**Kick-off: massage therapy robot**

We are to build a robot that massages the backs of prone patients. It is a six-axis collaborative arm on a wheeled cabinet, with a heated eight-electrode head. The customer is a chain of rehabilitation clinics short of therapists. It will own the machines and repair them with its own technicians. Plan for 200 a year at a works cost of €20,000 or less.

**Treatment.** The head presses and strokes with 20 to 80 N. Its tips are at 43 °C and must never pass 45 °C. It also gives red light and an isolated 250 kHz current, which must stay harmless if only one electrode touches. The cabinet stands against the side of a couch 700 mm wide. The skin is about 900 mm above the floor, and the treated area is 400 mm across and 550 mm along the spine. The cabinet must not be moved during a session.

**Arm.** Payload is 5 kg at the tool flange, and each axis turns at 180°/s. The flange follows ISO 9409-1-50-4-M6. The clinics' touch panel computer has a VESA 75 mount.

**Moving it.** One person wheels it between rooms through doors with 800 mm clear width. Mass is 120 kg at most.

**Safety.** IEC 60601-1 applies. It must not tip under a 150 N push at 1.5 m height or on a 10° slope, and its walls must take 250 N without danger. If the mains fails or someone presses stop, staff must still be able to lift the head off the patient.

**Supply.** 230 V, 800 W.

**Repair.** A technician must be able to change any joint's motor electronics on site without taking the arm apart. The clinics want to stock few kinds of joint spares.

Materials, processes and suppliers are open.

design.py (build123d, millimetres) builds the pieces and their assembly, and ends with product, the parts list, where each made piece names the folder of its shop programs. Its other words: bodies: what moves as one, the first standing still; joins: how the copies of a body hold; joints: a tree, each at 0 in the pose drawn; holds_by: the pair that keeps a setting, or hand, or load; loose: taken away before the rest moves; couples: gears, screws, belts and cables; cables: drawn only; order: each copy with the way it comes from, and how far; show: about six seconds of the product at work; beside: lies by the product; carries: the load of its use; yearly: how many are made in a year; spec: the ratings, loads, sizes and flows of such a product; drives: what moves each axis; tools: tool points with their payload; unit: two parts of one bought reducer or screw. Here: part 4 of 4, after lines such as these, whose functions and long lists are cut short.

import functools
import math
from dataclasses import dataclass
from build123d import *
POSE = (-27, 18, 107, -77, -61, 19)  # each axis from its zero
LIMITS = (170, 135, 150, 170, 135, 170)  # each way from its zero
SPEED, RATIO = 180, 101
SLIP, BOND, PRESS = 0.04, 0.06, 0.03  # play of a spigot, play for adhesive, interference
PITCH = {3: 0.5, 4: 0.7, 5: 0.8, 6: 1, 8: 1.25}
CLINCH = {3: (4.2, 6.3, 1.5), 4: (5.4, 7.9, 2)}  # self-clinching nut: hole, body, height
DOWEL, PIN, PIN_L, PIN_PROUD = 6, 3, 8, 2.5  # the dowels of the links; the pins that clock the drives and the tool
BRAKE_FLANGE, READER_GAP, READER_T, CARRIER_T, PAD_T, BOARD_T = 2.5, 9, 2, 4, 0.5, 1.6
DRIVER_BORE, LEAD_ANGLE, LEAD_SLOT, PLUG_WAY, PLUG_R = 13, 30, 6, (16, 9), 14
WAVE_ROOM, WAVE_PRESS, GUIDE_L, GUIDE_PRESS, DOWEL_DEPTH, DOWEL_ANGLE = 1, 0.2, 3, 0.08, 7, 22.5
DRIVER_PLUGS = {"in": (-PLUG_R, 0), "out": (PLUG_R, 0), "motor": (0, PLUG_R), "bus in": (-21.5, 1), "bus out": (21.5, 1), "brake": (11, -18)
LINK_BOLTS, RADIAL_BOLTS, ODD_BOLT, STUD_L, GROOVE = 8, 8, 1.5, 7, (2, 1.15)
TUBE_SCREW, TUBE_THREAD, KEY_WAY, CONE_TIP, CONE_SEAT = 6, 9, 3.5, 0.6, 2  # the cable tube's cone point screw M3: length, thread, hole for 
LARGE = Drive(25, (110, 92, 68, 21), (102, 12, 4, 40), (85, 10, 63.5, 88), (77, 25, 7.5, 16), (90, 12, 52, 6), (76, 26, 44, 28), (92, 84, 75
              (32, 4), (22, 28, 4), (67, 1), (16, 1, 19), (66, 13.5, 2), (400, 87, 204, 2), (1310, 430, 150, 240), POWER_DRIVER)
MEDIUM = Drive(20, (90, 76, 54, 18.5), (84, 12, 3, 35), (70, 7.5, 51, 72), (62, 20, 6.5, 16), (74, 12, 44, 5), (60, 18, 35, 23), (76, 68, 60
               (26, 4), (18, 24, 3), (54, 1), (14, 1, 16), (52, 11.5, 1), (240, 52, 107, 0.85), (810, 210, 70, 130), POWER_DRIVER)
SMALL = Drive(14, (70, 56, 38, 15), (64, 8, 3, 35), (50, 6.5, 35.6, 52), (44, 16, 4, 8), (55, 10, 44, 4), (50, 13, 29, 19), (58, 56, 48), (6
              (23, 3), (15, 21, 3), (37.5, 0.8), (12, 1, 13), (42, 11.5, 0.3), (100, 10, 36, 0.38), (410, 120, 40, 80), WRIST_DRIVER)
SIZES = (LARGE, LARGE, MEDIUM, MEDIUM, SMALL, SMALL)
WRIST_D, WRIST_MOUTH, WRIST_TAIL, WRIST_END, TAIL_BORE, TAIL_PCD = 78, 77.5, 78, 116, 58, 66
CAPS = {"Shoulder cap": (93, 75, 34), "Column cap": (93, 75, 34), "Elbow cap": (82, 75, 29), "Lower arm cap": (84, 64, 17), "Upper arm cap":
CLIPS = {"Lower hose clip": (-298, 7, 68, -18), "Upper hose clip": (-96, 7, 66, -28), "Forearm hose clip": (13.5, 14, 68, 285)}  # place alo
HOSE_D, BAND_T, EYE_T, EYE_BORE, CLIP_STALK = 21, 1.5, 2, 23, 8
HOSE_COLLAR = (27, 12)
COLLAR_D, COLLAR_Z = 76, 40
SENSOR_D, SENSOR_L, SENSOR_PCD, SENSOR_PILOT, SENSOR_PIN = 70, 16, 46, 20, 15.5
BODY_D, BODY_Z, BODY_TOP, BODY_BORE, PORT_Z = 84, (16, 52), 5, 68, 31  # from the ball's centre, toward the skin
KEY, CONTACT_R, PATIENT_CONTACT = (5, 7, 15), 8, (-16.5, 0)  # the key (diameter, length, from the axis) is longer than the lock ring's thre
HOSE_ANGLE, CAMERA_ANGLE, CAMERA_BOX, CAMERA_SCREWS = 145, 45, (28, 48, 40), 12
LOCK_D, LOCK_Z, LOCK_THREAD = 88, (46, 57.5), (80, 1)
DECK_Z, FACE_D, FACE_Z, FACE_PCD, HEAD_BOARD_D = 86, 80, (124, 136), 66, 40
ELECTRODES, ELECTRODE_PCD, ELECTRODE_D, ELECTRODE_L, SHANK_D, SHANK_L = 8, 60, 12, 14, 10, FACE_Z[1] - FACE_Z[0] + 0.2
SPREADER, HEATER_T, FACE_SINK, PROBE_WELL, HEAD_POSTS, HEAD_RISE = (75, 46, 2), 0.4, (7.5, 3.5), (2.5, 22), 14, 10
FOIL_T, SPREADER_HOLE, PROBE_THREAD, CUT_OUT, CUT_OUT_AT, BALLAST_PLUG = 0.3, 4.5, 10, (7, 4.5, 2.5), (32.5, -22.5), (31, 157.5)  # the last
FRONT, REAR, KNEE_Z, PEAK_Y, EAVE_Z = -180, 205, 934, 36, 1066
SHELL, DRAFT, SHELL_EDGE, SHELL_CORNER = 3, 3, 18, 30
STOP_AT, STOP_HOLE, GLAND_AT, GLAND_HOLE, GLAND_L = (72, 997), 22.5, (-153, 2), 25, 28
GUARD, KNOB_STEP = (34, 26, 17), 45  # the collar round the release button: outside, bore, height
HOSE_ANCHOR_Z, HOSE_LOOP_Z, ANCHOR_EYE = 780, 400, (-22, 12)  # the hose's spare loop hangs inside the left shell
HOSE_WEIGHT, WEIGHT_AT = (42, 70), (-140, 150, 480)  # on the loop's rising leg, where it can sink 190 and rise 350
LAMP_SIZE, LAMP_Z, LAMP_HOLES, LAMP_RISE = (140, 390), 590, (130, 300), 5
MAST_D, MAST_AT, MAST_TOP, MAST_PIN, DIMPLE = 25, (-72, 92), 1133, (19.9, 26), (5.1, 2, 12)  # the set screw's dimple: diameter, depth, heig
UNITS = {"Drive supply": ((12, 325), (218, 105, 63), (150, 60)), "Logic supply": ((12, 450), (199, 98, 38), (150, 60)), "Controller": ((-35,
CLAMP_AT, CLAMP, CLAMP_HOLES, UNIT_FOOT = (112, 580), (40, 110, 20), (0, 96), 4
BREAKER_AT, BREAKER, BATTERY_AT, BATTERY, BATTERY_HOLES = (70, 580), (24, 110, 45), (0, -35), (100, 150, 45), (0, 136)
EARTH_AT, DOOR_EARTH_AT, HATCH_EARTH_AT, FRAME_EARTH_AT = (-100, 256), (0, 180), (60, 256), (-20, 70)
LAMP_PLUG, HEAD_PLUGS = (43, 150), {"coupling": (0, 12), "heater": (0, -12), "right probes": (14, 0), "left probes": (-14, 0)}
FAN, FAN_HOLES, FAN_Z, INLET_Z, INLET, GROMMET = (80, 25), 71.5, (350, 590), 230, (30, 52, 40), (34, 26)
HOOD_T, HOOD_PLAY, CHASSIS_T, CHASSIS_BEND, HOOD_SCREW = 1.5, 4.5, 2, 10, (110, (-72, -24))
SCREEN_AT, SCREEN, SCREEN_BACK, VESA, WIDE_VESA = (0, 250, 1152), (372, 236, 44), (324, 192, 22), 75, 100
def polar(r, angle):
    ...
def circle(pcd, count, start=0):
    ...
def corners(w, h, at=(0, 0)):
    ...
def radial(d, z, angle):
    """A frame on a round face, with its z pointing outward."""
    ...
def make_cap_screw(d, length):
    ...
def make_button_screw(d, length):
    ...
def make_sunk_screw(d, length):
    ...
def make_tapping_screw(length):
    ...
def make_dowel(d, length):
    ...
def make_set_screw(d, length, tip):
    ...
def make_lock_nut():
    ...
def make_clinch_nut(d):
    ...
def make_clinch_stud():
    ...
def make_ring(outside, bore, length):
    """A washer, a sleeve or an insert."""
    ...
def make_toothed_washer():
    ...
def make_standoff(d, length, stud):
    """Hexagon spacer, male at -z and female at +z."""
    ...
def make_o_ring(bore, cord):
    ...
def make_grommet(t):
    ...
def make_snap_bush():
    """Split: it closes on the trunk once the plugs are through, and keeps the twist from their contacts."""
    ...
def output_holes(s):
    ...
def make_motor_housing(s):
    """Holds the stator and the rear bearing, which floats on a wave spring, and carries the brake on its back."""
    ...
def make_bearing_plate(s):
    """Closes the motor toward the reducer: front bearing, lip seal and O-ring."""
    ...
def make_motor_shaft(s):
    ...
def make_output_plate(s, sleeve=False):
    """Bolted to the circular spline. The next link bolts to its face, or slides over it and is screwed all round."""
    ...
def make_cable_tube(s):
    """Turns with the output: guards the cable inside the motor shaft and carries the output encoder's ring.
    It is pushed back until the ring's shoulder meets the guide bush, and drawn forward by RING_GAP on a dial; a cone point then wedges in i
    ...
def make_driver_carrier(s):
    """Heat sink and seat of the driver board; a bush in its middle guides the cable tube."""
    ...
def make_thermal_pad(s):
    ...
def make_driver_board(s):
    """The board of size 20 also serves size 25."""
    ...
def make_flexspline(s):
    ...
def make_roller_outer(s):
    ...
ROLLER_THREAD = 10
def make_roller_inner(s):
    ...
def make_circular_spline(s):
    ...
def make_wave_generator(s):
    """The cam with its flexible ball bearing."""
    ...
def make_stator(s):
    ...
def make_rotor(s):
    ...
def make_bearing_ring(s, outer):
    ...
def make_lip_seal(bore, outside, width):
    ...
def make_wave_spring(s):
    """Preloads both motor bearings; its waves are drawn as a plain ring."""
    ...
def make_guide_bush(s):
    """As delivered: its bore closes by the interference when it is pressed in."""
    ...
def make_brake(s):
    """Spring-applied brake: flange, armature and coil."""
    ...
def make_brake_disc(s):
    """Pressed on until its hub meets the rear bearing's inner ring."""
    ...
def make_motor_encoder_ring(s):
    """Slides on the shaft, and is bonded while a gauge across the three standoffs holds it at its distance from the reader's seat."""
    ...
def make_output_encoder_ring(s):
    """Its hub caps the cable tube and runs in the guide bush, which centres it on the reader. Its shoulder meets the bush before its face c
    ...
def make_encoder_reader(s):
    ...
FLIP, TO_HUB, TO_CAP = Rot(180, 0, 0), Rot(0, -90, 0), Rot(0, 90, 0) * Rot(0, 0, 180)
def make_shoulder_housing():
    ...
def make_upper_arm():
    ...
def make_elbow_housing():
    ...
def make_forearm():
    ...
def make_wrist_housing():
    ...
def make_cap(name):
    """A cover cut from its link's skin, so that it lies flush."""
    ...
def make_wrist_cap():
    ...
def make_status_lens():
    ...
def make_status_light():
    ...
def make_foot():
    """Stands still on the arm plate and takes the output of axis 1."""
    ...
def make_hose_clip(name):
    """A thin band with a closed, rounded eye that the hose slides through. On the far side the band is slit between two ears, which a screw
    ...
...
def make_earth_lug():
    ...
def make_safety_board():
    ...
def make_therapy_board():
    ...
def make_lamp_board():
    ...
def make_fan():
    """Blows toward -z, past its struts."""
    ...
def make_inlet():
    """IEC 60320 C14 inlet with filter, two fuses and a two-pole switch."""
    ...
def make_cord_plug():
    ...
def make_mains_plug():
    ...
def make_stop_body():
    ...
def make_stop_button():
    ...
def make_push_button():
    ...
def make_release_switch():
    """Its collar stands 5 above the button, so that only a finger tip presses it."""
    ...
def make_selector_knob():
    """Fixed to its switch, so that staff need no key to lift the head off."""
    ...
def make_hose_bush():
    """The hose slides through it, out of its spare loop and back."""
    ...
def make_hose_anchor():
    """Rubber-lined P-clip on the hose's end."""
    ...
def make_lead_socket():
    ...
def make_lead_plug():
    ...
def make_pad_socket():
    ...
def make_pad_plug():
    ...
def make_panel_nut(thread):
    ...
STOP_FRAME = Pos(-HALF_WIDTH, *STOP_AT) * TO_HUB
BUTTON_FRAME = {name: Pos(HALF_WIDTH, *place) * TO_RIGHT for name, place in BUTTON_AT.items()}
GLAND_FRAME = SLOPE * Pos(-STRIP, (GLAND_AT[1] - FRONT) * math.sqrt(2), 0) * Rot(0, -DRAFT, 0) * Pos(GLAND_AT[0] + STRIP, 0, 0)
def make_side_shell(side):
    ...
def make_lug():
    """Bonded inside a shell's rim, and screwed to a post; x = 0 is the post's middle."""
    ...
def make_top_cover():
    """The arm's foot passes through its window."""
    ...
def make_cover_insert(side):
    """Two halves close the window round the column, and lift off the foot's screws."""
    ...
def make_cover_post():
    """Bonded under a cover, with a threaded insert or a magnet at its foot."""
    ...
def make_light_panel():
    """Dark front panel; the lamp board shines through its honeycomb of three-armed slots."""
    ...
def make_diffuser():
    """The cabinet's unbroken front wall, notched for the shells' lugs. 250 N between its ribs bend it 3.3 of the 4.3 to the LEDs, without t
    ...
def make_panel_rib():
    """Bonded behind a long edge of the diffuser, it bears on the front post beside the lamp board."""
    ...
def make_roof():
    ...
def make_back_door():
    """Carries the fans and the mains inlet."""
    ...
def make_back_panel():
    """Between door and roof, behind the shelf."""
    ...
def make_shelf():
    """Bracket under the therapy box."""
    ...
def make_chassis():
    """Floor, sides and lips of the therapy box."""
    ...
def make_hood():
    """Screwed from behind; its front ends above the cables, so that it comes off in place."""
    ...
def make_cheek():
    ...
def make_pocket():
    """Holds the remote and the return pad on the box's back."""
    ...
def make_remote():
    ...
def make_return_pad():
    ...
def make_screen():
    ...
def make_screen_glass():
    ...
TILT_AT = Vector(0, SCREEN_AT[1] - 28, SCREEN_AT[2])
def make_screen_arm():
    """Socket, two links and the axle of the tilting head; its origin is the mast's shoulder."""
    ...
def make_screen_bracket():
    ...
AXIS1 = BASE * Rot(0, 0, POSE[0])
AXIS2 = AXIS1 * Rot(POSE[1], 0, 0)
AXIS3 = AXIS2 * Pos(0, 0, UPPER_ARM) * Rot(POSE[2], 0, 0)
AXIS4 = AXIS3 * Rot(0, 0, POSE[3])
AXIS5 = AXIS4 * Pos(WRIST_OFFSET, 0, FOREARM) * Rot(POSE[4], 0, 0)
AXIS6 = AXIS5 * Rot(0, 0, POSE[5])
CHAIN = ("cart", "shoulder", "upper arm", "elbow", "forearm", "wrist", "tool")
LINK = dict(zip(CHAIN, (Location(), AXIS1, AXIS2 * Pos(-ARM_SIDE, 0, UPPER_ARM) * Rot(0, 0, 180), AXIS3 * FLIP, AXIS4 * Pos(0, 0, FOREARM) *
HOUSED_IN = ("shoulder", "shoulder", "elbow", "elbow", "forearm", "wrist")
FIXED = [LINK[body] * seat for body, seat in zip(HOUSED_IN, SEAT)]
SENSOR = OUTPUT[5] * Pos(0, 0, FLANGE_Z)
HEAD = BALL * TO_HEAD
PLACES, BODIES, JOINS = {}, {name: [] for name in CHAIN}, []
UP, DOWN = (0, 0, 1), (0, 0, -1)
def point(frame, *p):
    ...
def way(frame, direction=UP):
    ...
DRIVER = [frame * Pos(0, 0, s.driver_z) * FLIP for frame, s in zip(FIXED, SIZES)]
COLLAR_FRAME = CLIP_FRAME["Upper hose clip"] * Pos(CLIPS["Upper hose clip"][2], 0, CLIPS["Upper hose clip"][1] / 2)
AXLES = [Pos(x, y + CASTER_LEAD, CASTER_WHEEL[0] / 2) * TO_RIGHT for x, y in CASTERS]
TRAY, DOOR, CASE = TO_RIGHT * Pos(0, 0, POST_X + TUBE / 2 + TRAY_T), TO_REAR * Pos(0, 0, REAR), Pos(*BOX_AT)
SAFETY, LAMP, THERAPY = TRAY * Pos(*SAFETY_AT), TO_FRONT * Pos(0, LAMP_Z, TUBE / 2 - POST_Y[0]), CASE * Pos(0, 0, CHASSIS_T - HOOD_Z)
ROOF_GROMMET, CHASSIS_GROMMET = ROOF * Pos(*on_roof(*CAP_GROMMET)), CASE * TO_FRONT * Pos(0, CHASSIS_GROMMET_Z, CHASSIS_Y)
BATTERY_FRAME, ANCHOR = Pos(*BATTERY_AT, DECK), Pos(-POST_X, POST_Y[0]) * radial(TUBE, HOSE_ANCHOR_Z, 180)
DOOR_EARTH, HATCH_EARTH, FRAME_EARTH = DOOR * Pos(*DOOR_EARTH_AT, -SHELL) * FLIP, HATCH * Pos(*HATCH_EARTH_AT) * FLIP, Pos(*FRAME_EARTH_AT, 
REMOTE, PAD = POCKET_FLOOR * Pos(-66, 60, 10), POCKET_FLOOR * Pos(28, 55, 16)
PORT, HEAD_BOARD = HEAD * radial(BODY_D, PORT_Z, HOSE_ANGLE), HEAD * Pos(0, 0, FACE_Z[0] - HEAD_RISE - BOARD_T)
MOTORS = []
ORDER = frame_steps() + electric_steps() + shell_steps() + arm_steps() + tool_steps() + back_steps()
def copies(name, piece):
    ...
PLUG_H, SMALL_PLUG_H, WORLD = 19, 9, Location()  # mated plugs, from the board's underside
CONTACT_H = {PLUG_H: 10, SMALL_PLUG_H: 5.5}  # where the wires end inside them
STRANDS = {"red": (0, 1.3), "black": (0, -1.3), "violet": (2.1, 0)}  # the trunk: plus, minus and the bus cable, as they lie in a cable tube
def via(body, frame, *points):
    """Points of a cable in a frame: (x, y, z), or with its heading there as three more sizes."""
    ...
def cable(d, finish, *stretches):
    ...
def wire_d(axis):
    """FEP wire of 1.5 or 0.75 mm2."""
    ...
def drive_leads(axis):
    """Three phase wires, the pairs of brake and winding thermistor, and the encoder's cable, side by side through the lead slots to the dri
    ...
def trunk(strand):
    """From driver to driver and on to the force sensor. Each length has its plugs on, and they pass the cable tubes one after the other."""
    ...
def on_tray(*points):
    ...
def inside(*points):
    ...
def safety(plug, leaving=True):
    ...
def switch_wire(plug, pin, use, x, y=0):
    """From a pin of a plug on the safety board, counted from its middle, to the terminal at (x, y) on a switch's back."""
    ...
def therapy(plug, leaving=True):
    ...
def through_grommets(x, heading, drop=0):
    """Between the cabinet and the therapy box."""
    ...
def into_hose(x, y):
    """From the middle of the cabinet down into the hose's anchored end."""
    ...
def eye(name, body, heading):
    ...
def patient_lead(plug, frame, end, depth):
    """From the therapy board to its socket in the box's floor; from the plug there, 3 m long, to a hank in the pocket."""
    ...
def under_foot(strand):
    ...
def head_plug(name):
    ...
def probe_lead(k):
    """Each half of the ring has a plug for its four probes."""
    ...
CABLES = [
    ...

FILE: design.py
    cable(3, "#7fae2e", inside((-8, REAR - INLET[2], 215, 0, -1, 0), (-28, 145, 205), (-42, 175, 185)), via("cart", DOOR_EARTH, (30, 0, 6), (13, 0, 2))),
    cable(3, "#7fae2e", inside((-8, REAR - INLET[2], 215, 0, -1, 0), (20, 110, 185)), via("cart", FRAME_EARTH, (40, 0, 12), (13, 0, 2))),
    cable(3, "#7fae2e", on_tray((EARTH_AT[0] + 13, EARTH_AT[1], 2), (EARTH_AT[0] + 40, EARTH_AT[1] + 3, 12), (0, 170, 40), (130, 190, 55)), via("cart", HATCH_EARTH, (45, 4, 10), (13, 0, 2))),
    # 48 V
    cable(5, "red", on_tray((-92, 360, 18, *UP), (-94, 362, 54), (-99, 386, 72), (-112, 440, 66), (-125, 560, 55), (-100, 650, 66), (-77, 677.5, 37, *DOWN))),
    cable(5, "red", on_tray((-77, 732.5, 37, *UP), (-77, 732.5, 48), (-60.5, 732.5, 64.5), (-44, 732.5, 48), (-44, 732.5, 37, *DOWN))),
    cable(5, "red", on_tray((-44, 677.5, 37, *UP), (-18, 657, 69), (45, 625, 72), (70, 605, 45, *DOWN))),
    cable(5, "red", on_tray((70, 555, 45, *UP), (90, 555, 64), (112, 555, 45), (112, 555, 20, *DOWN))),
    cable(5, "black", on_tray((-90, 335, 18, *UP), (-90, 335, 52, *UP), (-68, 335, 73, 1, 0, 0), (20, 410, 71), (92, 505, 63), (119, 545, 20, *DOWN))),
    cable(1.6, "black", on_tray((70, 545, 45, *UP), (88, 544, 55), (108, 544, 40), (115, 545, 20, *DOWN))),
    cable(3, "black", on_tray((-85, 345, 18, *UP), (-88, 385, 70), (-85, 435, 18, *DOWN))),
    *[cable(wire_d(0), strand, on_tray((y, 614, 20, *UP), (y + 10, 680, 55), (y - 20, 805, 30)), inside((55, y - 55, 885)), under_foot(strand)) for strand, y in (("red", 108), ("black", 115))],
    cable(2.2, "violet", safety("arm"), on_tray((112, 735, 62), (90, 780, 58), (60, 815, 20)), inside((50, 35, 880)), under_foot("violet")),
    *[length for strand in STRANDS for length in trunk(strand)],
    *[cable(1, finish, via("wrist", DRIVER[5] * Pos(0, k), (*DRIVER_PLUGS["tool"], SMALL_PLUG_H, *UP)), via("wrist", AXIS5, (*polar(21.5, 165 + 4 * k), 4.6 - WRIST_END, *DOWN))) for k, finish in zip((-1, 0, 1), ("red", "black", "white"))],
    *[lead for axis in range(6) for lead in drive_leads(axis)],
    # 24 V and the stop circuit
    cable(5, "blue", on_tray((-80, 480, 18, *UP), (-50, 515, 62), (10, 620, 68)), safety("supply", False)),
    cable(6, "blue", safety("controller"), on_tray((40, 660, 52), (15, 655, 50), (5, 635, 35, 0, -1, 0))),
    cable(5, "yellow", safety("contactor 2"), on_tray((15, 742, 62), (-22, 732.5, 37, *DOWN))),
    cable(5, "yellow", safety("contactor 1"), on_tray((5, 758, 62), (-70, 755, 66), (-99, 732.5, 37, *DOWN))),
    cable(5, "yellow", safety("stop"), on_tray((80, 775, 52), (95, 815, 25)), inside((40, 95, 870), (-95, 75, 955)), via("cart", STOP_FRAME, (0, 0, -46, *UP))),
    *[switch_wire("reset", pin, "reset", 4 * pin) for pin in (-1, 0, 1)],
    switch_wire("release", -3, "release", -4),
    cable(1.6, "yellow", via("cart", BUTTON_FRAME["release"], (4, 0, -46, *DOWN), (32, 6, -66)), via("cart", BUTTON_FRAME["choose axis"], (0, 0, -46, *UP))),
    *[switch_wire("release", pin, "choose axis", *terminal) for pin, terminal in enumerate(sorted(circle(14, 6, 15)), -2)],
    cable(4, "blue", safety("battery"), on_tray((122, 775, 48), (115, 812, 10)), inside((60, 100, 780), (40, 40, 400)), via("cart", BATTERY_FRAME, (20, 30, BATTERY[2], *DOWN))),
    *[cable(3, "black", safety("loads"), on_tray((90, 720, 48), (120, 810, 20)), inside((62, 122, 800), (46, 130, z + 90), (36, REAR - SHELL - FAN[1], z + 28, 0, 1, 0))) for z in FAN_Z],
    cable(3, "black", safety("loads"), on_tray((30, 730, 45), (-20, 812, 15)), inside((30, -70, 800)), via("cart", LAMP, (*LAMP_PLUG, LAMP_RISE + BOARD_T - CONTACT_H[PLUG_H], *UP))),
    cable(5, "grey", safety("loads"), on_tray((62, 730, 55), (70, 830, 15)), inside((10, 95, 950), (0, 112, 1030)), via("cart", ROOF_GROMMET, (-3, 0, -1.5, *UP)), inside((-12, 185, 1108)), via("screen", Pos(*SCREEN_AT) * TO_REAR, (20, -60, 0, *UP))),
    cable(5, "grey", on_tray((-40, 635, 35, 0, 1, 0), (-2, 690, 62), (20, 830, 15)), inside((18, 85, 950), (7, 112, 1030)), via("cart", ROOF_GROMMET, (3, 0, -1.5, *UP)), inside((12, 185, 1108)), via("screen", Pos(*SCREEN_AT) * TO_REAR, (-20, -60, 0, *UP))),
    cable(7, "blue", safety("therapy"), on_tray((92, 730, 52), (100, 822, 10)), inside((30, 125, 808)), through_grommets(6, 1), inside((-10, 320, 815)), therapy("supply", False)),
    # therapy
    cable(5, "white", therapy("hose"), inside((12, 315, 822)), through_grommets(-5, -1), inside((-25, 115, 805)), into_hose(-3, 0)),
    cable(3, "white", therapy("electrodes"), inside((-35, 318, 812)), through_grommets(0, -1, 7), inside((-18, 112, 798)), into_hose(3, -3)),
    cable(3.5, "black", on_tray((-60, 635, 35, 0, 1, 0), (-60, 700, 45), (-60, 790, 40), (-50, 825, 10)), inside((0, 10, 845)), into_hose(3, 3)),
    *patient_lead("remote", REMOTE, (0, 60, 10), 6),
    *patient_lead("pad", PAD, (0, 55, 4), 36),
    # it slides through its bush and the three eyes: the axes' ranges draw up to 340 mm out of the cabinet, and give back up to 190
    # weight and loop pull with 7 N, twice what drags it back over the elbow, until its collar sits on the upper eye; so the arch stays slack, and no pull reaches the head in treatment
    cable(HOSE_D, "#e3d6d6", via("cart", ANCHOR, (-20, *ANCHOR_EYE, 1, 0, 0), (HOSE_ANCHOR_Z - HOSE_LOOP_Z, *ANCHOR_EYE, 1, 0, 0)),
          inside((-120, 16, HOSE_LOOP_Z - 134, 0, 1, 0), *[(*WEIGHT_AT[:2], z, *UP) for z in (HOSE_LOOP_Z, WEIGHT_AT[2] + HOSE_WEIGHT[1] / 2, 900)]), via("cart", GLAND_FRAME, (0, 0, -140, *UP), (0, 0, -10, *UP), (0, 0, 40, *UP)),
          eye("Lower hose clip", "upper arm", UP), eye("Upper hose clip", "upper arm", UP), via("upper arm", COLLAR_FRAME, (0, 0, HOSE_COLLAR[1], *UP)), via("upper arm", LINK["upper arm"], (58, -44, -34), (35, -56, 20)),
          via("elbow", LINK["elbow"], (-58, -71, 63), (-5, -91, 29), (40, -85, -33), (63, -58, -118)), eye("Forearm hose clip", "forearm", UP), via("forearm", LINK["forearm"], (46, -35, -139), (63, 18, -86), (55, 42, -21)),
          via("wrist", AXIS5, (-171, -37, 14), (-134, -43, 96)), via("tool", HEAD, (-105, 23, 13)), via("tool", PORT, (0, 0, 22, *DOWN), (0, 0, 8, *DOWN))),
    cable(5, "black", via("forearm", LINK["forearm"], (59, -54, -168), (59, 1, -122), (18, 56, -84), (-2, 53, -79), (-52, 27, -116), (-54, -45, -168))),
    cable(4, "white", via("tool", PORT, (0, -2.5, 8, *DOWN), (0, -2.5, -18, *DOWN)), via("tool", HEAD, (0, 0, SOCKET_Z[0]))),
    cable(3, "white", via("tool", PORT, (-3, 1.5, 8, *DOWN), (-3, 1.5, -15, *DOWN)), via("tool", HEAD, (*PATIENT_CONTACT, SOCKET_Z[0]))),
    cable(3.5, "black", via("tool", PORT, (1.5, 2.5, 8, *DOWN), (1.5, 2.5, -16, *DOWN)), via("tool", HEAD * radial(BODY_D, PORT_Z, CAMERA_ANGLE), (0, 0, -17, *UP), (0, 0, 0, *UP), (-4.5, 0, 12))),
    cable(4, "white", via("tool", HEAD, (0, 0, SOCKET_Z[1] + 9, *UP)), head_plug("coupling")),
    cable(3, "white", via("tool", HEAD, (*PATIENT_CONTACT, SOCKET_Z[1] + 9, *UP), (*PATIENT_CONTACT, DECK_Z, *UP)), via("tool", HEAD, (*polar(*BALLAST_PLUG), PROBE_Z + BOARD_T - CONTACT_H[SMALL_PLUG_H], *UP))),
    *[probe_lead(k) for k in range(ELECTRODES)],
    *[cable(1, finish, via("tool", HEAD, (*polar(CUT_OUT_AT[0] + 1.5 * k, CUT_OUT_AT[1]), HEATER_Z - HEATER_T - CUT_OUT[2], *DOWN)), via("tool", HEAD_BOARD, (24 + k, -12, -15 - k), (8 - k, -12, -16 - k)), head_plug("heater"))
      for k, finish in zip((-1.5, -0.5, 0.5, 1.5), ("red", "red", "white", "white"))],
]


if __name__ == "__main__":
    assembly = Compound(children=[
        *copies("Base plate", make_base_plate()),  # Base plate
        *copies("Front post left", make_post(0, -1)),  # Front post left
        *copies("Front post right", make_post(0, 1)),  # Front post right
        *copies("Rear post left", make_post(1, -1)),  # Rear post left
        *copies("Rear post right", make_post(1, 1)),  # Rear post right
        *copies("Cross rail", make_rail(CROSS_L, False)),  # Cross rail
        *copies("Top rail", make_rail(RAIL_L, True)),  # Top rail
        *copies("Arm plate", make_arm_plate()),  # Arm plate
        *copies("Mast", make_mast()),  # Mast
        *copies("Caster fork", make_caster_fork()),  # Caster fork
        *copies("Caster wheel", make_caster_wheel()),  # Caster wheel
        *copies("Earth lug", make_earth_lug()),  # Earth lug
        *copies("Plinth", make_plinth()),  # Plinth
        *copies("Drive supply", make_supply("Drive supply")),  # Drive supply
        *copies("Logic supply", make_supply("Logic supply")),  # Logic supply
        *copies("Controller", make_controller()),  # Controller
        *copies("Tray", make_tray()),  # Tray
        *copies("Brake resistor", make_brake_resistor()),  # Brake resistor
        *copies("Contactor", make_contactor()),  # Contactor
        *copies("Safety board", make_safety_board()),  # Safety board
        *copies("Lamp board", make_lamp_board()),  # Lamp board
        *copies("Left shell", make_side_shell(-1)),  # Left shell
        *copies("Lug", make_lug()),  # Lug
        *copies("Stop switch", make_stop_body()),  # Stop switch
        *copies("Stop button", make_stop_button()),  # Stop button
        *copies("Hose bush", make_hose_bush()),  # Hose bush
        *copies("Hose anchor", make_hose_anchor()),  # Hose anchor
        *copies("Hose weight", make_hose_sleeve(*HOSE_WEIGHT)),  # Hose weight
        *copies("Hose collar", make_hose_sleeve(*HOSE_COLLAR)),  # Hose collar
        *copies("Push switch", make_stop_body()),  # Push switch
        *copies("Push button", make_push_button()),  # Push button
        *copies("Release switch", make_release_switch()),  # Release switch
        *copies("Release button", make_push_button()),  # Release button
        *copies("Selector switch", make_stop_body()),  # Selector switch
        *copies("Selector knob", make_selector_knob()),  # Selector knob
        *copies("Battery", make_footed_unit(BATTERY, BATTERY_HOLES)),  # Battery
        *copies("Circuit breaker", make_footed_unit(BREAKER, CLAMP_HOLES)),  # Circuit breaker
        *copies("Right shell", make_side_shell(1)),  # Right shell
        *copies("Hatch", make_hatch()),  # Hatch
        *copies("Light panel", make_light_panel()),  # Light panel
        *copies("Diffuser", make_diffuser()),  # Diffuser
        *copies("Panel rib", make_panel_rib()),  # Panel rib
        *copies("Roof", make_roof()),  # Roof
        *copies("Foot", make_foot()),  # Foot
        *copies("Top cover", make_top_cover()),  # Top cover
        *copies("Cover post", make_cover_post()),  # Cover post
        *copies("Cover insert", make_cover_insert(1)),  # Cover insert
        *copies("Lower cover insert", make_cover_insert(-1)),  # Lower cover insert
        *copies("Magnet", make_dowel(5 - BOND, 8)),  # Magnet
        *copies("Shoulder housing", make_shoulder_housing()),  # Shoulder housing
        *copies("Upper arm", make_upper_arm()),  # Upper arm
        *copies("Elbow housing", make_elbow_housing()),  # Elbow housing
        *copies("Forearm", make_forearm()),  # Forearm
        *copies("Wrist housing", make_wrist_housing()),  # Wrist housing
        *copies("Motor housing 25", make_motor_housing(LARGE)),  # Motor housing 25
        *copies("Stator 25", make_stator(LARGE)),  # Stator 25
        *copies("Motor shaft 25", make_motor_shaft(LARGE)),  # Motor shaft 25
        *copies("Rotor 25", make_rotor(LARGE)),  # Rotor 25
        *copies("Bearing plate 25", make_bearing_plate(LARGE)),  # Bearing plate 25
        *copies("Bearing 6805 outer", make_bearing_ring(LARGE, True)),  # Bearing 6805 outer
        *copies("Bearing 6805 inner", make_bearing_ring(LARGE, False)),  # Bearing 6805 inner
        *copies("Lip seal 25", make_lip_seal(LARGE.bearing[1], *LARGE.seal)),  # Lip seal 25
        *copies("Wave generator 25", make_wave_generator(LARGE)),  # Wave generator 25
        *copies("Flexspline 25", make_flexspline(LARGE)),  # Flexspline 25
        *copies("Roller outer ring 25", make_roller_outer(LARGE)),  # Roller outer ring 25
        *copies("Roller inner ring 25", make_roller_inner(LARGE)),  # Roller inner ring 25
        *copies("Circular spline 25", make_circular_spline(LARGE)),  # Circular spline 25
        *copies("Output plate 25", make_output_plate(LARGE)),  # Output plate 25
        *copies("Cable tube 25", make_cable_tube(LARGE)),  # Cable tube 25
        *copies("Brake disc 25", make_brake_disc(LARGE)),  # Brake disc 25
        *copies("Motor encoder ring 25", make_motor_encoder_ring(LARGE)),  # Motor encoder ring 25
        *copies("Output encoder ring 25", make_output_encoder_ring(LARGE)),  # Output encoder ring 25
        *copies("Nose seal 25", make_lip_seal(*LARGE.nose)),  # Nose seal 25
        *copies("Wave spring 25", make_wave_spring(LARGE)),  # Wave spring 25
        *copies("Driver carrier 25", make_driver_carrier(LARGE)),  # Driver carrier 25
        *copies("Guide bush 25", make_guide_bush(LARGE)),  # Guide bush 25
        *copies("Power driver board", make_driver_board(MEDIUM)),  # Power driver board
        *copies("Driver board", make_driver_board(SMALL)),  # Driver board
        *copies("Snap bush", make_snap_bush()),  # Snap bush
        *copies("Brake 25", make_brake(LARGE)),  # Brake 25
        *copies("Encoder reader 25", make_encoder_reader(LARGE)),  # Encoder reader 25
        *copies("Power thermal pad", make_thermal_pad(MEDIUM)),  # Power thermal pad
        *copies("Thermal pad", make_thermal_pad(SMALL)),  # Thermal pad
        *copies("Shoulder cap", make_cap("Shoulder cap")),  # Shoulder cap
        *copies("Column cap", make_cap("Column cap")),  # Column cap
        *copies("Motor housing 20", make_motor_housing(MEDIUM)),  # Motor housing 20
        *copies("Stator 20", make_stator(MEDIUM)),  # Stator 20
        *copies("Motor shaft 20", make_motor_shaft(MEDIUM)),  # Motor shaft 20
        *copies("Rotor 20", make_rotor(MEDIUM)),  # Rotor 20
        *copies("Bearing plate 20", make_bearing_plate(MEDIUM)),  # Bearing plate 20
        *copies("Bearing 6804 outer", make_bearing_ring(MEDIUM, True)),  # Bearing 6804 outer
        *copies("Bearing 6804 inner", make_bearing_ring(MEDIUM, False)),  # Bearing 6804 inner
        *copies("Lip seal 20", make_lip_seal(MEDIUM.bearing[1], *MEDIUM.seal)),  # Lip seal 20
        *copies("Wave generator 20", make_wave_generator(MEDIUM)),  # Wave generator 20
        *copies("Flexspline 20", make_flexspline(MEDIUM)),  # Flexspline 20
        *copies("Roller outer ring 20", make_roller_outer(MEDIUM)),  # Roller outer ring 20
        *copies("Roller inner ring 20", make_roller_inner(MEDIUM)),  # Roller inner ring 20
        *copies("Circular spline 20", make_circular_spline(MEDIUM)),  # Circular spline 20
        *copies("Output plate 20", make_output_plate(MEDIUM)),  # Output plate 20
        *copies("Cable tube 20", make_cable_tube(MEDIUM)),  # Cable tube 20
        *copies("Brake disc 20", make_brake_disc(MEDIUM)),  # Brake disc 20
        *copies("Motor encoder ring 20", make_motor_encoder_ring(MEDIUM)),  # Motor encoder ring 20
        *copies("Output encoder ring 20", make_output_encoder_ring(MEDIUM)),  # Output encoder ring 20
        *copies("Nose seal 20", make_lip_seal(*MEDIUM.nose)),  # Nose seal 20
        *copies("Wave spring 20", make_wave_spring(MEDIUM)),  # Wave spring 20
        *copies("Driver carrier 20", make_driver_carrier(MEDIUM)),  # Driver carrier 20
        *copies("Guide bush 20", make_guide_bush(MEDIUM)),  # Guide bush 20
        *copies("Brake 20", make_brake(MEDIUM)),  # Brake 20
        *copies("Encoder reader 20", make_encoder_reader(MEDIUM)),  # Encoder reader 20
        *copies("Sleeve plate 20", make_output_plate(MEDIUM, sleeve=True)),  # Sleeve plate 20
        *copies("Elbow cap", make_cap("Elbow cap")),  # Elbow cap
        *copies("Lower arm cap", make_cap("Lower arm cap")),  # Lower arm cap
        *copies("Upper arm cap", make_cap("Upper arm cap")),  # Upper arm cap
        *copies("Motor housing 14", make_motor_housing(SMALL)),  # Motor housing 14
        *copies("Stator 14", make_stator(SMALL)),  # Stator 14
        *copies("Motor shaft 14", make_motor_shaft(SMALL)),  # Motor shaft 14
        *copies("Rotor 14", make_rotor(SMALL)),  # Rotor 14
        *copies("Bearing plate 14", make_bearing_plate(SMALL)),  # Bearing plate 14
        *copies("Bearing 6803 outer", make_bearing_ring(SMALL, True)),  # Bearing 6803 outer
        *copies("Bearing 6803 inner", make_bearing_ring(SMALL, False)),  # Bearing 6803 inner
        *copies("Lip seal 14", make_lip_seal(SMALL.bearing[1], *SMALL.seal)),  # Lip seal 14
        *copies("Wave generator 14", make_wave_generator(SMALL)),  # Wave generator 14
        *copies("Flexspline 14", make_flexspline(SMALL)),  # Flexspline 14
        *copies("Roller outer ring 14", make_roller_outer(SMALL)),  # Roller outer ring 14
        *copies("Roller inner ring 14", make_roller_inner(SMALL)),  # Roller inner ring 14
        *copies("Circular spline 14", make_circular_spline(SMALL)),  # Circular spline 14
        *copies("Sleeve plate 14", make_output_plate(SMALL, sleeve=True)),  # Sleeve plate 14
        *copies("Cable tube 14", make_cable_tube(SMALL)),  # Cable tube 14
        *copies("Brake disc 14", make_brake_disc(SMALL)),  # Brake disc 14
        *copies("Motor encoder ring 14", make_motor_encoder_ring(SMALL)),  # Motor encoder ring 14
        *copies("Output encoder ring 14", make_output_encoder_ring(SMALL)),  # Output encoder ring 14
        *copies("Nose seal 14", make_lip_seal(*SMALL.nose)),  # Nose seal 14
        *copies("Wave spring 14", make_wave_spring(SMALL)),  # Wave spring 14
        *copies("Driver carrier 14", make_driver_carrier(SMALL)),  # Driver carrier 14
        *copies("Guide bush 14", make_guide_bush(SMALL)),  # Guide bush 14
        *copies("Brake 14", make_brake(SMALL)),  # Brake 14
        *copies("Encoder reader 14", make_encoder_reader(SMALL)),  # Encoder reader 14
        *copies("Forearm cap", make_cap("Forearm cap")),  # Forearm cap
        *copies("Wrist cap", make_wrist_cap()),  # Wrist cap
        *copies("Status lens", make_status_lens()),  # Status lens
        *copies("Status light", make_status_light()),  # Status light
        *copies("Wrist collar", make_wrist_collar()),  # Wrist collar
        *copies("Wrist seal", make_wrist_seal()),  # Wrist seal
        *copies("Lower hose clip", make_hose_clip("Lower hose clip")),  # Lower hose clip
        *copies("Upper hose clip", make_hose_clip("Upper hose clip")),  # Upper hose clip
        *copies("Forearm hose clip", make_hose_clip("Forearm hose clip")),  # Forearm hose clip
        *copies("Force sensor", make_force_sensor()),  # Force sensor
        *copies("Ball elbow", make_ball_elbow()),  # Ball elbow
        *copies("Tool body", make_tool_body()),  # Tool body
        *copies("Coupling socket", make_coupling_socket()),  # Coupling socket
        *copies("Camera housing", make_camera_housing()),  # Camera housing
        *copies("Camera", make_camera()),  # Camera
        *copies("Hose fitting", make_hose_fitting()),  # Hose fitting
        *copies("Electrode carrier", make_electrode_carrier()),  # Electrode carrier
        *copies("Electrode", make_electrode()),  # Electrode
        *copies("Heat spreader", make_heat_spreader()),  # Heat spreader
        *copies("Heater", make_heater()),  # Heater
        *copies("Temperature probe", make_temperature_probe()),  # Temperature probe
        *copies("Insulating foil", make_insulating_foil()),  # Insulating foil
        *copies("Ballast board", make_ballast_board()),  # Ballast board
        *copies("Head board", make_head_board()),  # Head board
        *copies("Neck", make_neck()),  # Neck
        *copies("Coupling plug", make_coupling_plug()),  # Coupling plug
        *copies("Head shell", make_head_shell()),  # Head shell
        *copies("Head band", make_head_band()),  # Head band
        *copies("Lock ring", make_lock_ring()),  # Lock ring
        *copies("Back door", make_back_door()),  # Back door
        *copies("Fan", make_fan()),  # Fan
        *copies("Mains inlet", make_inlet()),  # Mains inlet
        *copies("Back panel", make_back_panel()),  # Back panel
        *copies("Shelf", make_shelf()),  # Shelf
        *copies("Chassis", make_chassis()),  # Chassis
        *copies("Hood", make_hood()),  # Hood
        *copies("Pocket", make_pocket()),  # Pocket
        *copies("Therapy board", make_therapy_board()),  # Therapy board
        *copies("Lead socket", make_lead_socket()),  # Lead socket
        *copies("Lead plug", make_lead_plug()),  # Lead plug
        *copies("Pad socket", make_pad_socket()),  # Pad socket
        *copies("Pad plug", make_pad_plug()),  # Pad plug
        *copies("Cheek", make_cheek()),  # Cheek
        *copies("Remote", make_remote()),  # Remote
        *copies("Return pad", make_return_pad()),  # Return pad
        *copies("Screen arm", make_screen_arm()),  # Screen arm
        *copies("Screen bracket", make_screen_bracket()),  # Screen bracket
        *copies("Screen", make_screen()),  # Screen

        *copies("Screen glass", make_screen_glass()),  # Screen glass
        *copies("Cord plug", make_cord_plug()),  # Cord plug
        *copies("Mains plug", make_mains_plug()),  # Mains plug
        *copies("Button screw M4x10", make_button_screw(4, 10)),  # Button screw M4x10
        *copies("Button screw M4x12", make_button_screw(4, 12)),  # Button screw M4x12
        *copies("Button screw M4x25", make_button_screw(4, 25)),  # Button screw M4x25
        *copies("Button screw M4x35", make_button_screw(4, 35)),  # Button screw M4x35
        *copies("Button screw M4x6", make_button_screw(4, 6)),  # Button screw M4x6
        *copies("Button screw M4x8", make_button_screw(4, 8)),  # Button screw M4x8
        *copies("Cap screw M3x10", make_cap_screw(3, 10)),  # Cap screw M3x10
        *copies("Cap screw M3x12", make_cap_screw(3, 12)),  # Cap screw M3x12
        *copies("Cap screw M3x16", make_cap_screw(3, 16)),  # Cap screw M3x16
        *copies("Cap screw M3x20", make_cap_screw(3, 20)),  # Cap screw M3x20
        *copies("Cap screw M3x35", make_cap_screw(3, 35)),  # Cap screw M3x35
        *copies("Cap screw M3x5", make_cap_screw(3, 5)),  # Cap screw M3x5
        *copies("Cap screw M3x6", make_cap_screw(3, 6)),  # Cap screw M3x6
        *copies("Cap screw M3x8", make_cap_screw(3, 8)),  # Cap screw M3x8
        *copies("Cap screw M4x12", make_cap_screw(4, 12)),  # Cap screw M4x12
        *copies("Cap screw M4x16", make_cap_screw(4, 16)),  # Cap screw M4x16
        *copies("Cap screw M4x20", make_cap_screw(4, 20)),  # Cap screw M4x20
        *copies("Cap screw M4x25", make_cap_screw(4, 25)),  # Cap screw M4x25
        *copies("Cap screw M4x40", make_cap_screw(4, 40)),  # Cap screw M4x40
        *copies("Cap screw M5x16", make_cap_screw(5, 16)),  # Cap screw M5x16
        *copies("Cap screw M6x12", make_cap_screw(6, 12)),  # Cap screw M6x12
        *copies("Cap screw M6x16", make_cap_screw(6, 16)),  # Cap screw M6x16
        *copies("Cap screw M6x20", make_cap_screw(6, 20)),  # Cap screw M6x20
        *copies("Cap screw M8x20", make_cap_screw(8, 20)),  # Cap screw M8x20
        *copies("Clinch nut M3", make_clinch_nut(3)),  # Clinch nut M3
        *copies("Clinch nut M4", make_clinch_nut(4)),  # Clinch nut M4
        *copies("Clinch standoff M3x8", make_ring(CLINCH[3][0], 3, 8)),  # Clinch standoff M3x8
        *copies("Clinch stud M4x10", make_clinch_stud()),  # Clinch stud M4x10
        *copies("Dowel 3x8", make_dowel(PIN, PIN_L)),  # Dowel 3x8
        *copies("Dowel 6x12", make_dowel(DOWEL, 12)),  # Dowel 6x12
        *copies("Dowel 6x20", make_dowel(DOWEL, 20)),  # Dowel 6x20
        *copies("Grommet for 2 mm", make_grommet(2)),  # Grommet for 2 mm
        *copies("Grommet for 3 mm", make_grommet(3)),  # Grommet for 3 mm
        *copies("Insert M4x6", make_ring(5, 4, -6)),  # Insert M4x6
        *copies("Lock nut M4", make_lock_nut()),  # Lock nut M4
        *copies("O-ring 37.5x0.8", make_o_ring(*SMALL.cord)),  # O-ring 37.5x0.8
        *copies("O-ring 54x1", make_o_ring(*MEDIUM.cord)),  # O-ring 54x1
        *copies("O-ring 67x1", make_o_ring(*LARGE.cord)),  # O-ring 67x1
        *copies("O-ring 54x1.5", make_o_ring(54, 1.5)),  # O-ring 54x1.5
        *copies("O-ring 74x1.5", make_o_ring(74, 1.5)),  # O-ring 74x1.5
        *copies("O-ring 74x2", make_o_ring(74, 2)),  # O-ring 74x2
        *copies("O-ring 90x1.5", make_o_ring(90, 1.5)),  # O-ring 90x1.5
        *copies("Panel nut M12", make_panel_nut(12)),  # Panel nut M12
        *copies("Panel nut M22", make_panel_nut(22)),  # Panel nut M22
        *copies("Sealing washer M3", make_ring(7, 3.2, 0.5)),  # Sealing washer M3
        *copies("Cone set screw M3x6", make_set_screw(3, TUBE_SCREW, CONE_TIP)),  # Cone set screw M3x6
        *copies("Set screw M5x8", make_set_screw(5, 8, 3.8)),  # Set screw M5x8
        *copies("Standoff M3x18", make_standoff(3, 18, STUD_L)),  # Standoff M3x18
        *copies("Standoff M3x20", make_standoff(3, 20, STUD_L)),  # Standoff M3x20
        *copies("Standoff M3x5", make_standoff(3, LAMP_RISE, 5)),  # Standoff M3x5
        *copies("Standoff M3x10", make_standoff(3, HEAD_RISE, 5)),  # Standoff M3x10
        *copies("Standoff M4x85", make_standoff(4, HATCH_POST, 8)),  # Standoff M4x85
        *copies("Sunk screw M3x12", make_sunk_screw(3, 12)),  # Sunk screw M3x12
        *copies("Sunk screw M3x16", make_sunk_screw(3, 16)),  # Sunk screw M3x16
        *copies("Sunk screw M4x20", make_sunk_screw(4, 20)),  # Sunk screw M4x20
        *copies("Tapping screw 2.9x13", make_tapping_screw(13)),  # Tapping screw 2.9x13
        *copies("Tapping screw 2.9x16", make_tapping_screw(16)),  # Tapping screw 2.9x16
        *copies("Toothed washer", make_toothed_washer()),  # Toothed washer
    ])


# ================================================================ product
def female(d, places, z, depth, frame=Location(), pitch=None):
    """Tapped holes that go down from z."""
    return [{"male": False, "d": d, "pitch": pitch or PITCH[d], "from": point(frame, *p, z), "to": point(frame, *p, z - depth)} for p in places]


def male(d, pitch, z0, z1):
    return [{"male": True, "d": d, "pitch": pitch, "from": [0, 0, z0], "to": [0, 0, z1]}]


def made(material, finish, *names, **more):
    return {name: {"folder": name.lower().replace(" ", "_"), "material": material, "finish": finish, **more} for name in names}


def bought(name, material, finish, grams, threads=None):
    return {"bought": name, "material": material, "finish": finish, "grams": grams, **({"threads": threads} if threads else {})}


WHITE, GREY, WHITE_ABS = "#f1eeec paint", "#9ea3bb paint", "#f1eeec plastic"
STANDARD = {"Cap screw": "ISO4762", "Button screw": "ISO7380", "Sunk screw": "ISO10642", "Set screw": "ISO4026", "Tapping screw": "TAPPING", "Dowel": "ISO2338", "O-ring": "ORING", "Lock nut": "ISO10511",
            "Clinch nut": "CLINCH", "Clinch stud": "STUD", "Clinch standoff": "STANDOFF", "Insert": "INSERT", "Sealing washer": "NYLON"}
PIECES = {name: {"bought": name.replace(kind, code)} for name in PLACES for kind, code in STANDARD.items() if name.startswith(kind)}
for s in (LARGE, MEDIUM, SMALL):
    n, (reducer, stator, rotor, brake) = s.size, s.grams
    gear = f"strain wave reducer size {n}, {RATIO - 1}:1, high-torque hat type with crossed roller bearing {s.ring[2]} x {s.ring[0]} x {s.ring[3]}"
    motor = f"frameless motor {s.motor[0]} x {s.motor[1]}, 48 V {s.rating[0]} W, {s.rating[3]} N m continuous at standstill, with winding thermistor"
    stopper, encoder = f"spring-applied brake 24 V 5 W, {s.brake[2]} N m, bore {s.tail}", f"dual magnetic ring encoder 5 V, 17 bit motor and 19 bit absolute output, bore {s.tail}"
    PIECES |= {
        f"Flexspline {n}": bought(gear, "steel", "steel", round(0.1 * reducer)), f"Circular spline {n}": bought(gear, "steel", "steel", round(0.12 * reducer)),
        f"Wave generator {n}": bought(gear, "steel", "steel", round(0.08 * reducer)), f"Roller outer ring {n}": bought(gear, "steel", "blackened steel", round(0.33 * reducer)),
        f"Roller inner ring {n}": bought(gear, "steel", "steel", round(0.35 * reducer), female(s.fixed[2], output_holes(s), s.spline_z, ROLLER_THREAD)),
        f"Stator {n}": bought(motor, "steel", "copper", stator), f"Rotor {n}": bought(motor, "steel", "blackened steel", rotor),
        f"Brake {n}": bought(stopper, "steel", "zinc steel", round(0.9 * brake)), f"Brake disc {n}": bought(stopper, "steel", "blackened steel", round(0.1 * brake)),
        f"Motor encoder ring {n}": bought(encoder, "steel", "blackened steel", n - 4), f"Output encoder ring {n}": bought(encoder, "steel", "blackened steel", n // 4),
        f"Encoder reader {n}": bought(encoder, "FR4", "#1d4f91 plastic", n - 4), f"Lip seal {n}": bought(f"shaft lip seal {s.bearing[1]} x {s.seal[0]} x {s.seal[1]} NBR", "rubber NBR", "black rubber", 2),
        f"Nose seal {n}": bought("shaft lip seal {} x {} x {} NBR".format(*s.nose), "rubber NBR", "black rubber", 2),
        f"Wave spring {n}": bought(f"wave spring washer for a {s.bearing[2]} mm bearing, 2.5 free, {2 * s.bearing[2]} N at {WAVE_ROOM} mm", "spring steel", "blackened steel", 1) | {"flexible": True},
        f"Guide bush {n}": bought(f"polymer plain bearing {s.tube[0]} x {s.tube[0] + 2} x {GUIDE_L}", "acetal (POM)", "#4a4c50 plastic", 0.2),
        f"Bearing {s.bearing[0]} outer": {"bought": f"BEARING {s.bearing[0]}"}, f"Bearing {s.bearing[0]} inner": {"bought": f"BEARING {s.bearing[0]}"},
        f"Standoff M3x{s.standoff}": bought(f"hexagon standoff M3 x {s.standoff}, male and female", "brass", "brass", 3, male(3, 0.5, 0, -STUD_L) + female(3, [(0, 0)], s.standoff, 8)),
        **made("aluminium 6061-T6", "aluminium", f"Motor housing {n}", f"Bearing plate {n}", f"Cable tube {n}"), **made("aluminium 5052-H32", "aluminium", f"Driver carrier {n}"),
        **made("alloy steel 42CrMo4", "steel", f"Motor shaft {n}"),
    }
CASTER, STOP = "swivel caster 100 x 30, polyurethane tread, total lock, 90 kg", "emergency stop switch 22 mm, two NC contacts, twist to reset"
PUSH, RELEASE = "push button 22 mm, one changeover contact 24 V 3 A, spring return", "push button 22 mm with high guard collar, one NO contact 24 V 3 A, spring return"
SELECTOR = "rotary switch 22 mm with fixed knob, off and six ways, break before make, 24 V 1 A"
LEAD_COUPLING, PAD_COUPLING = "keyed push-pull connector, 8-way, all plastic, insulated for 4 kV", "flat two-pole neutral electrode connector, touch-proof, insulated for 4 kV"
SCREEN_ARM, PANEL_PC = "monitor arm with friction tilt head, VESA 75, 8 kg", "15.6 inch touch panel computer 24 V 25 W"
PIECES |= {
    **made("aluminium 7075-T6", "aluminium", "Output plate 25", "Output plate 20", "Sleeve plate 20", "Sleeve plate 14"),
    **made("aluminium A356", WHITE, "Shoulder housing", "Upper arm", "Elbow housing", "Forearm", "Wrist housing"),  # the foundry heat treats them to T6
    **made("aluminium 6061-T6", WHITE, "Foot", "Neck"), **made("aluminium 6061-T6", "chrome", "Wrist collar"), **made("aluminium 6061-T6", "#dcd6d0 paint", "Ball elbow"),
    **made("aluminium 6061-T6", WHITE, "Tool body", threads=male(*LOCK_THREAD, BODY_Z[1], LOCK_Z[0] + 0.5)),
    **made("stainless steel 303", "stainless steel", "Lock ring", threads=female(LOCK_THREAD[0], [(0, 0)], BODY_Z[1], BODY_Z[1] - LOCK_Z[0], pitch=LOCK_THREAD[1])),
    **made("PA12", WHITE, *CAPS, "Wrist cap", "Camera housing", "Head shell"), **made("PA12", WHITE_ABS, *CLIPS, flexible=True), **made("ABS V0", GREY, "Top cover", "Cover insert", "Lower cover insert"),
    **made("resin", "#35e0f0 plastic", "Status lens"), **made("ABS V0", WHITE_ABS, "Lug", "Cover post", "Panel rib"), **made("silicone", "#8fa3b8 plastic", "Thermal pad", "Power thermal pad", "Insulating foil"),
    **made("brass C360", "chrome", "Electrode"), **made("stainless steel 304", "stainless steel", "Head band"), **made("PC", "#5a2a26 plastic", "Electrode carrier"),
    **made("aluminium 1050-H14", "aluminium", "Heat spreader"),
    **made("FR4", "green", "Driver board", "Power driver board", "Safety board", "Therapy board", "Lamp board", "Head board", "Ballast board"),
    **made("mild steel S235", "dark grey paint", "Base plate", "Front post left", "Front post right", "Rear post left", "Rear post right", "Cross rail", "Top rail", "Arm plate", "Mast"),
    **made("mild steel S235", WHITE, "Shelf"), **made("galvanised steel DX51D", "zinc steel", "Tray", "Chassis"), **made("aluminium 5052-H32", WHITE, "Roof", "Back door", "Back panel", "Hatch", "Hood", "Pocket"),
    **made("ABS V0", WHITE_ABS, "Left shell", "Right shell", "Cheek"), **made("ABS V0", "#9ea3bb plastic", "Plinth"),
    **made("PC V0", "#4c4d52 plastic", "Light panel"), **made("PC V0", "#6df2b0 plastic", "Diffuser"),
    "Cone set screw M3x6": bought("cone point set screw ISO 4027, M3 x 6", "steel", "blackened steel", 0.2, male(3, 0.5, 0, 1.2 - TUBE_SCREW)),
    "Wrist seal": bought(f"axial lip seal {SMALL.ring[0] + 2} x {COLLAR_D} NBR", "rubber NBR", "black rubber", 1),
    "Snap bush": bought(f"split snap-in strain relief bush for a {DRIVER_BORE} mm hole in {BOARD_T} mm sheet", "PA6", "black plastic", 0.2),
    f"Standoff M4x{HATCH_POST}": bought(f"hexagon standoff M4 x {HATCH_POST}, male and female", "steel", "zinc steel", 27, male(4, 0.7, 0, -8) + female(4, [(0, 0)], HATCH_POST, 8)),
    **{f"Standoff M3x{n}": bought(f"hexagon standoff M3 x {n}, male and female", "brass", "brass", n / 5, male(3, 0.5, 0, -5) + female(3, [(0, 0)], n, min(n - 1, 8))) for n in (LAMP_RISE, HEAD_RISE)},
    **{f"Grommet for {t} mm": bought(f"rubber grommet {GROMMET[1]} x {GROMMET[0]} for {t} mm sheet", "rubber EPDM", "grey rubber", 5) for t in (SHELL, CHASSIS_T)},
    "Caster fork": bought(CASTER, "steel", "zinc steel", 480), "Caster wheel": bought(CASTER, "TPU", "#77797d plastic", 240),
    "Drive supply": bought("medical power supply 230 V to 48 V 1000 W", "aluminium", "aluminium", 1530, female(4, corners(*UNITS["Drive supply"][2]), 0, 6, FLIP)),
    "Logic supply": bought("medical power supply 230 V to 24 V 200 W", "aluminium", "aluminium", 770, female(4, corners(*UNITS["Logic supply"][2]), 0, 6, FLIP)),
    "Controller": bought("fanless real-time computer 24 V 30 W with two terminated CAN FD ports, USB, Ethernet, and four digital inputs and four 0.5 A high-side outputs for 24 V", "aluminium", "black paint", 950, female(4, corners(*UNITS["Controller"][2]), 0, 6, FLIP)),
    "Brake resistor": bought("regeneration clamp 54 V with 3.3 ohm 50 W resistor, 880 W for 1 s", "aluminium", "brass", 160),
    "Circuit breaker": bought("electronic circuit breaker 48 V 15 A (21 A for 3 s) with soft start", "PA6", "#55585e plastic", 90),
    "Battery": bought("NiMH standby battery 24 V 0.8 Ah with its charger and 2 A fuse", "ABS", "black plastic", 420),
    "Contactor": bought("two-pole contactor 60 V DC 25 A with mirror contact, coil 24 V 3 W", "PA6", "#55585e plastic", 230),
    "Toothed washer": bought("toothed lock washer DIN 6797 A 4.3", "spring steel", "zinc steel", 0.1), "Earth lug": bought("ring terminal M4, 1.5 mm2", "copper", "brass", 1),
    "Fan": bought("fan 80 x 25, 24 V 2 W", "PBT", "black plastic", 85),
    "Mains inlet": bought("IEC C14 inlet 250 V 6 A with medical filter, two fuses and two-pole switch", "PA6", "black plastic", 110),
    "Cord plug": bought("IEC C13 connector 250 V 10 A, moulded on the mains cord", "PVC", "black plastic", 30), "Mains plug": bought("earthed mains plug 250 V 10 A", "PVC", "black plastic", 40),
    "Stop switch": bought(STOP, "PA6", "#6e1712 plastic", 45, male(22, 1, 0, -46)), "Stop button": bought(STOP, "PA6", "#a3170f plastic", 10),
    "Panel nut M22": bought("panel nut M22 x 1", "PA6", "black plastic", 2, female(22, [(0, 0)], 0, 5, pitch=1)),
    "Push switch": bought(PUSH, "PA6", "#c9c9c9 plastic", 30, male(22, 1, 0, -46)), "Push button": bought(PUSH, "PA6", "#9ea3bb plastic", 4),
    "Release switch": bought(RELEASE, "PA6", "#c9c9c9 plastic", 36, male(22, 1, 0, -46)), "Release button": bought(RELEASE, "PA6", "#e0b422 plastic", 4),
    "Selector switch": bought(SELECTOR, "PA6", "#c9c9c9 plastic", 55, male(22, 1, 0, -46)), "Selector knob": bought(SELECTOR, "PA6", "black plastic", 6),
    "Panel nut M12": bought("gland nut M12 x 1.5", "PA6", "#c9c9c9 plastic", 1, female(12, [(0, 0)], 0, 5, pitch=1.5)),
    "Lead socket": bought(LEAD_COUPLING, "PPSU", "#c9c9c9 plastic", 4, male(12, 1.5, 0, -12)), "Lead plug": bought(LEAD_COUPLING, "PPSU", "#c9c9c9 plastic", 8),
    "Pad socket": bought(PAD_COUPLING, "PPSU", "#3f6fb5 plastic", 9, male(22, 1, 0, -14)), "Pad plug": bought(PAD_COUPLING, "PPSU", "#3f6fb5 plastic", 10),
    "Hose bush": bought(f"snap-in bush with rounded mouth, bore {HOSE_D + 1}, for a {GLAND_HOLE} mm hole", "PA6", "#d9d2d0 plastic", 3),
    "Hose anchor": bought("rubber-lined P-clip DIN 3016 for 21 mm hose", "steel", "zinc steel", 10), "Magnet": bought("rod magnet NdFeB 5 x 8, 9 N", "steel", "steel", 1.2),
    "Hose weight": bought("two-piece clamp-on return weight for a 21 mm pull-out hose", "zinc", "black plastic", 480),
    "Hose collar": bought("two-piece clamp-on stop collar for 21 mm hose", "PA6", "#e6dcdc plastic", 3),
    "Hose fitting": bought("swivel conduit gland M16 for 21 mm hose, with strain relief", "PA6", "#e6dcdc plastic", 10, male(*PORT_THREAD, 0, -8)),
    "Force sensor": bought("six-axis force and torque sensor 12 to 60 V with terminated CAN FD lead, 500 N and 20 N m, ISO 9409-1-50", "aluminium 7075-T6", "chrome", 170, female(4, SENSOR_HOLES, SENSOR_L, 8)),
    "Camera": bought("depth and infrared temperature camera module 5 V 1 W with USB 2.0", "ABS", "black plastic", 18),
    "Coupling socket": bought("spring contact insert 3 A, eight ways and one for 4 kV, socket side", "PBT", "black plastic", 30),
    "Coupling plug": bought("spring contact insert 3 A, eight ways and one for 4 kV, pin side", "PBT", "black plastic", 20),
    "Temperature probe": bought("screw-in NTC probe 10k 0.2 K, M3 with captive spring washer, sensor and lead insulated for 4 kV", "stainless steel 304", "stainless steel", 2, male(3, 0.5, 0, -PROBE_THREAD)),
    "Heater": bought("foil heater 24 V 15 W, insulated for 4 kV, with NTC 10k 0.2 K and self-holding 50 C thermal cut-out", "polyimide", "#c9791b plastic", 2), "Status light": bought("LED ring module 5 V 1 W", "FR4", "white plastic", 4),
    "Remote": bought("patient remote: stop key with two NC contacts 24 V 1 A, four plain keys in a 2 x 2 matrix for more and less force and heat, 3 m lead", "ABS", WHITE_ABS, 90),
    "Return pad": bought("split neutral electrode pad, conductive silicone, 3 m lead", "silicone", "black rubber", 120),
    "Screen": bought(PANEL_PC, "ABS", WHITE_ABS, 3200, female(4, corners(VESA, VESA), 0, 8, FLIP)), "Screen glass": bought(PANEL_PC, "glass", "black plastic", 400),
    "Screen arm": bought(SCREEN_ARM, "aluminium", WHITE, 420, female(5, [(0, 0)], 0, 7, radial(34, DIMPLE[2], 180))), "Screen bracket": bought(SCREEN_ARM, "steel", "#8b8984 paint", 260),
}

AXES = ("base", "shoulder", "elbow", "forearm roll", "wrist bend", "tool roll")
LINES = [(point(frame), way(frame, (1, 0, 0) if k in (1, 2, 4) else UP)) for k, frame in enumerate((AXIS1, AXIS2, AXIS3, AXIS4, AXIS5, AXIS6))]
TREATMENT = (((-23, 14, -22, -6, -13, 18), 1.2), ((-18, 8, -13, 15, 7, 26), 0.6), ((-17, 7, -7, 3, -6, 12), 0.5), ((-18, 16, -19, -23, -19, -3), 0.6), ((-23, 14, -22, -6, -13, 18), 0.5),
             ((0, 0, 0, 0, 0, 0), 1.1), ((-1, -22, 5, -10, 1, 19), 0.5), ((20, -45, -25, 40, 120, -19), 1.4))

product = {
    "name": "Massage therapy robot",
    "yearly": 200,
    "pieces": PIECES,
    "bodies": BODIES,
    "joins": JOINS,
    "joints": [
        *[{"name": name, "type": "hinge", "on": CHAIN[k], "moves": CHAIN[k + 1], "at": point(FIXED[k], 0, 0, SIZES[k].ring_z + SIZES[k].ring[3] / 2), "axis": LINES[k][1], "range": [-LIMITS[k] - POSE[k], LIMITS[k] - POSE[k]]} for k, name in enumerate(AXES)],
        *[{"name": f"{name} rotor", "type": "hinge", "on": HOUSED_IN[k], "moves": f"rotor {k + 1}", "at": point(FIXED[k]), "axis": LINES[k][1]} for k, name in enumerate(AXES)],
        *[{"name": f"caster {k + 1}", "type": "hinge", "on": "cart", "moves": f"wheel {k + 1}", "at": point(axle), "axis": [1, 0, 0], "holds_by": [f"Caster fork-{k + 1}", f"Caster wheel-{k + 1}"]} for k, axle in enumerate(AXLES)],
        {"name": "stop", "type": "slide", "on": "cart", "moves": "stop button", "at": point(STOP_FRAME), "axis": [1, 0, 0], "range": [0, 4], "holds_by": ["Stop switch-1", "Stop button-1"]},
        *[{"name": use, "type": "slide", "on": "cart", "moves": f"{use} button", "at": point(BUTTON_FRAME[use]), "axis": [-1, 0, 0], "range": [0, 4], "holds_by": "hand"} for use in ("reset", "release")],
        {"name": "choose axis", "type": "hinge", "on": "cart", "moves": "choose axis button", "at": point(BUTTON_FRAME["choose axis"]), "axis": [-1, 0, 0], "range": [0, len(AXES) * KNOB_STEP], "holds_by": ["Selector switch-1", "Selector knob-1"]},
        {"name": "unplug", "type": "slide", "on": "cart", "moves": "cord", "at": point(DOOR, 0, INLET_Z, 0), "axis": [0, 1, 0], "range": [0, 20], "loose": True},
        {"name": "screen tilt", "type": "hinge", "on": "cart", "moves": "screen", "at": list(TILT_AT), "axis": [1, 0, 0], "range": [-5, 20], "holds_by": ["Screen arm-1", "Screen bracket-1"]},
    ],
    "couples": [{"follows": f"{name} rotor", "drive": name, "ratio": RATIO if HOUSED_IN[k] == CHAIN[k] else -RATIO, "between": MOTORS[k][1], "unit": True} for k, name in enumerate(AXES)],
    # Stretched level with the full payload on top of the head, the shoulder holds about 115 N m: over its rating at full speed, under the 140 that the reducer bears on average,
    # and 1.15 of the 2 N m that its motor holds at standstill. The controller eases the stroke to keep the wrist bend under its reducer's 14 N m, and watches each winding's temperature
    "drives": [{"joint": name, "by": MOTORS[k][0], "rated": SIZES[k].rating[1], "peak": SIZES[k].rating[2], "speed": SPEED, "brake": True} for k, name in enumerate(AXES)],
    "tools": [{"on": "Wrist collar-1", "at": point(SENSOR), "payload_kg": 5}],
    # Supply rails
    # 230 V, 3.5 A (5.5 A for seconds): cord, inlet with switch, filter and two fuses, both supplies, whose minus poles are joined; earth to a point of its own on the frame, the tray, the back door and the hatch
    # 48 V, 21 A (drive supply): two contactors in series, the 15 A breaker, the regeneration clamp, then the trunk from driver to driver; the controller shares 950 W among the axes
    #   on the tray 4 mm2: plus through the contactors' inner poles, minus straight from the supply to the clamp, where the trunk and the breaker's electronics take it
    #   axes 1 to 4: 1.5 mm2, XT30 and MR30 plugs (15 A, 30 A peak) for motors of 8.3 A rated and 19.5 A peak
    #   axes 5 and 6: behind a 7 A fuse on driver 5, 0.75 mm2 and Micro-Fit plugs (8.5 A) for motors of 2.1 A rated and 7.5 A peak; their inlets are XT30, so that inlet and outlet can't be swapped
    #   each driver board: its motor (three phases and thermistor), its brake (24 V by pulse width, closed without power), its dual encoder (5 V); driver 6 also the status light and the force sensor
    #   bus cable, eight cores: CAN FD, terminated in the controller and in the force sensor, and a release line for each axis; each driver takes the first and passes the others on, one pin down
    # 24 V, 8 A (logic supply): controller, safety board, panel computer, both fans, lamp board, therapy board, the battery's charger; the camera has 5 V and its data by USB from the controller
    # 24 V, 0.2 A (battery): while the contactors are off, the guarded release button frees the one brake that the knob chooses, for as long as it is held
    #   on axes 1 to 4 the same line shorts the motor, so that the freed link sinks at 10 degrees a second at most, and one hand guides it
    # Stop: each contactor's coil runs through the stop switch, the remote's stop key and a self-holding relay that needs the controller's pulses
    #   two of the controller's 24 V outputs give the pulses, and three of its inputs read both coils and the mirror contacts
    #   the contactors' first poles cut the drives, their second poles the 24 V of radio frequency, heater and red light
    #   pressed, the reset button charges a capacitor through both mirror contacts; only when it is let go does that charge pull the relays in
    # Therapy board: isolated 250 kHz on 4 kV leads of its own to the ballast board and the split return pad, with current and pad contact measured; an electrode that touches alone gets 0.09 A at most
    #   a screened lead in the hose: heater, red LEDs, the spreader's thermistor, and the hottest tip of each half of the ring
    #   without the processor, a relay cuts radio frequency and heater at 44.7 C on any tip or on the spreader, or when the pad lifts
    "cables": CABLES,
    "order": ORDER,
    "show": [{"light": True, "seconds": 0.2}, *[{"move": dict(zip(AXES, angles)), "seconds": seconds} for angles, seconds in TREATMENT]],
    "beside": ["Mains plug-1"],
    "carries": [{"on": ["Electrode carrier-1"], "newtons": 80, "way": [0, 0, 1]}],
    "spec": {"grams": 118000, "volts": 230, "watts": 800, "hot": {"Heater-1": 43}, "mates": [["Screen-1", "VESA 75"], ["Wrist collar-1", "PCD 50"]]},
}
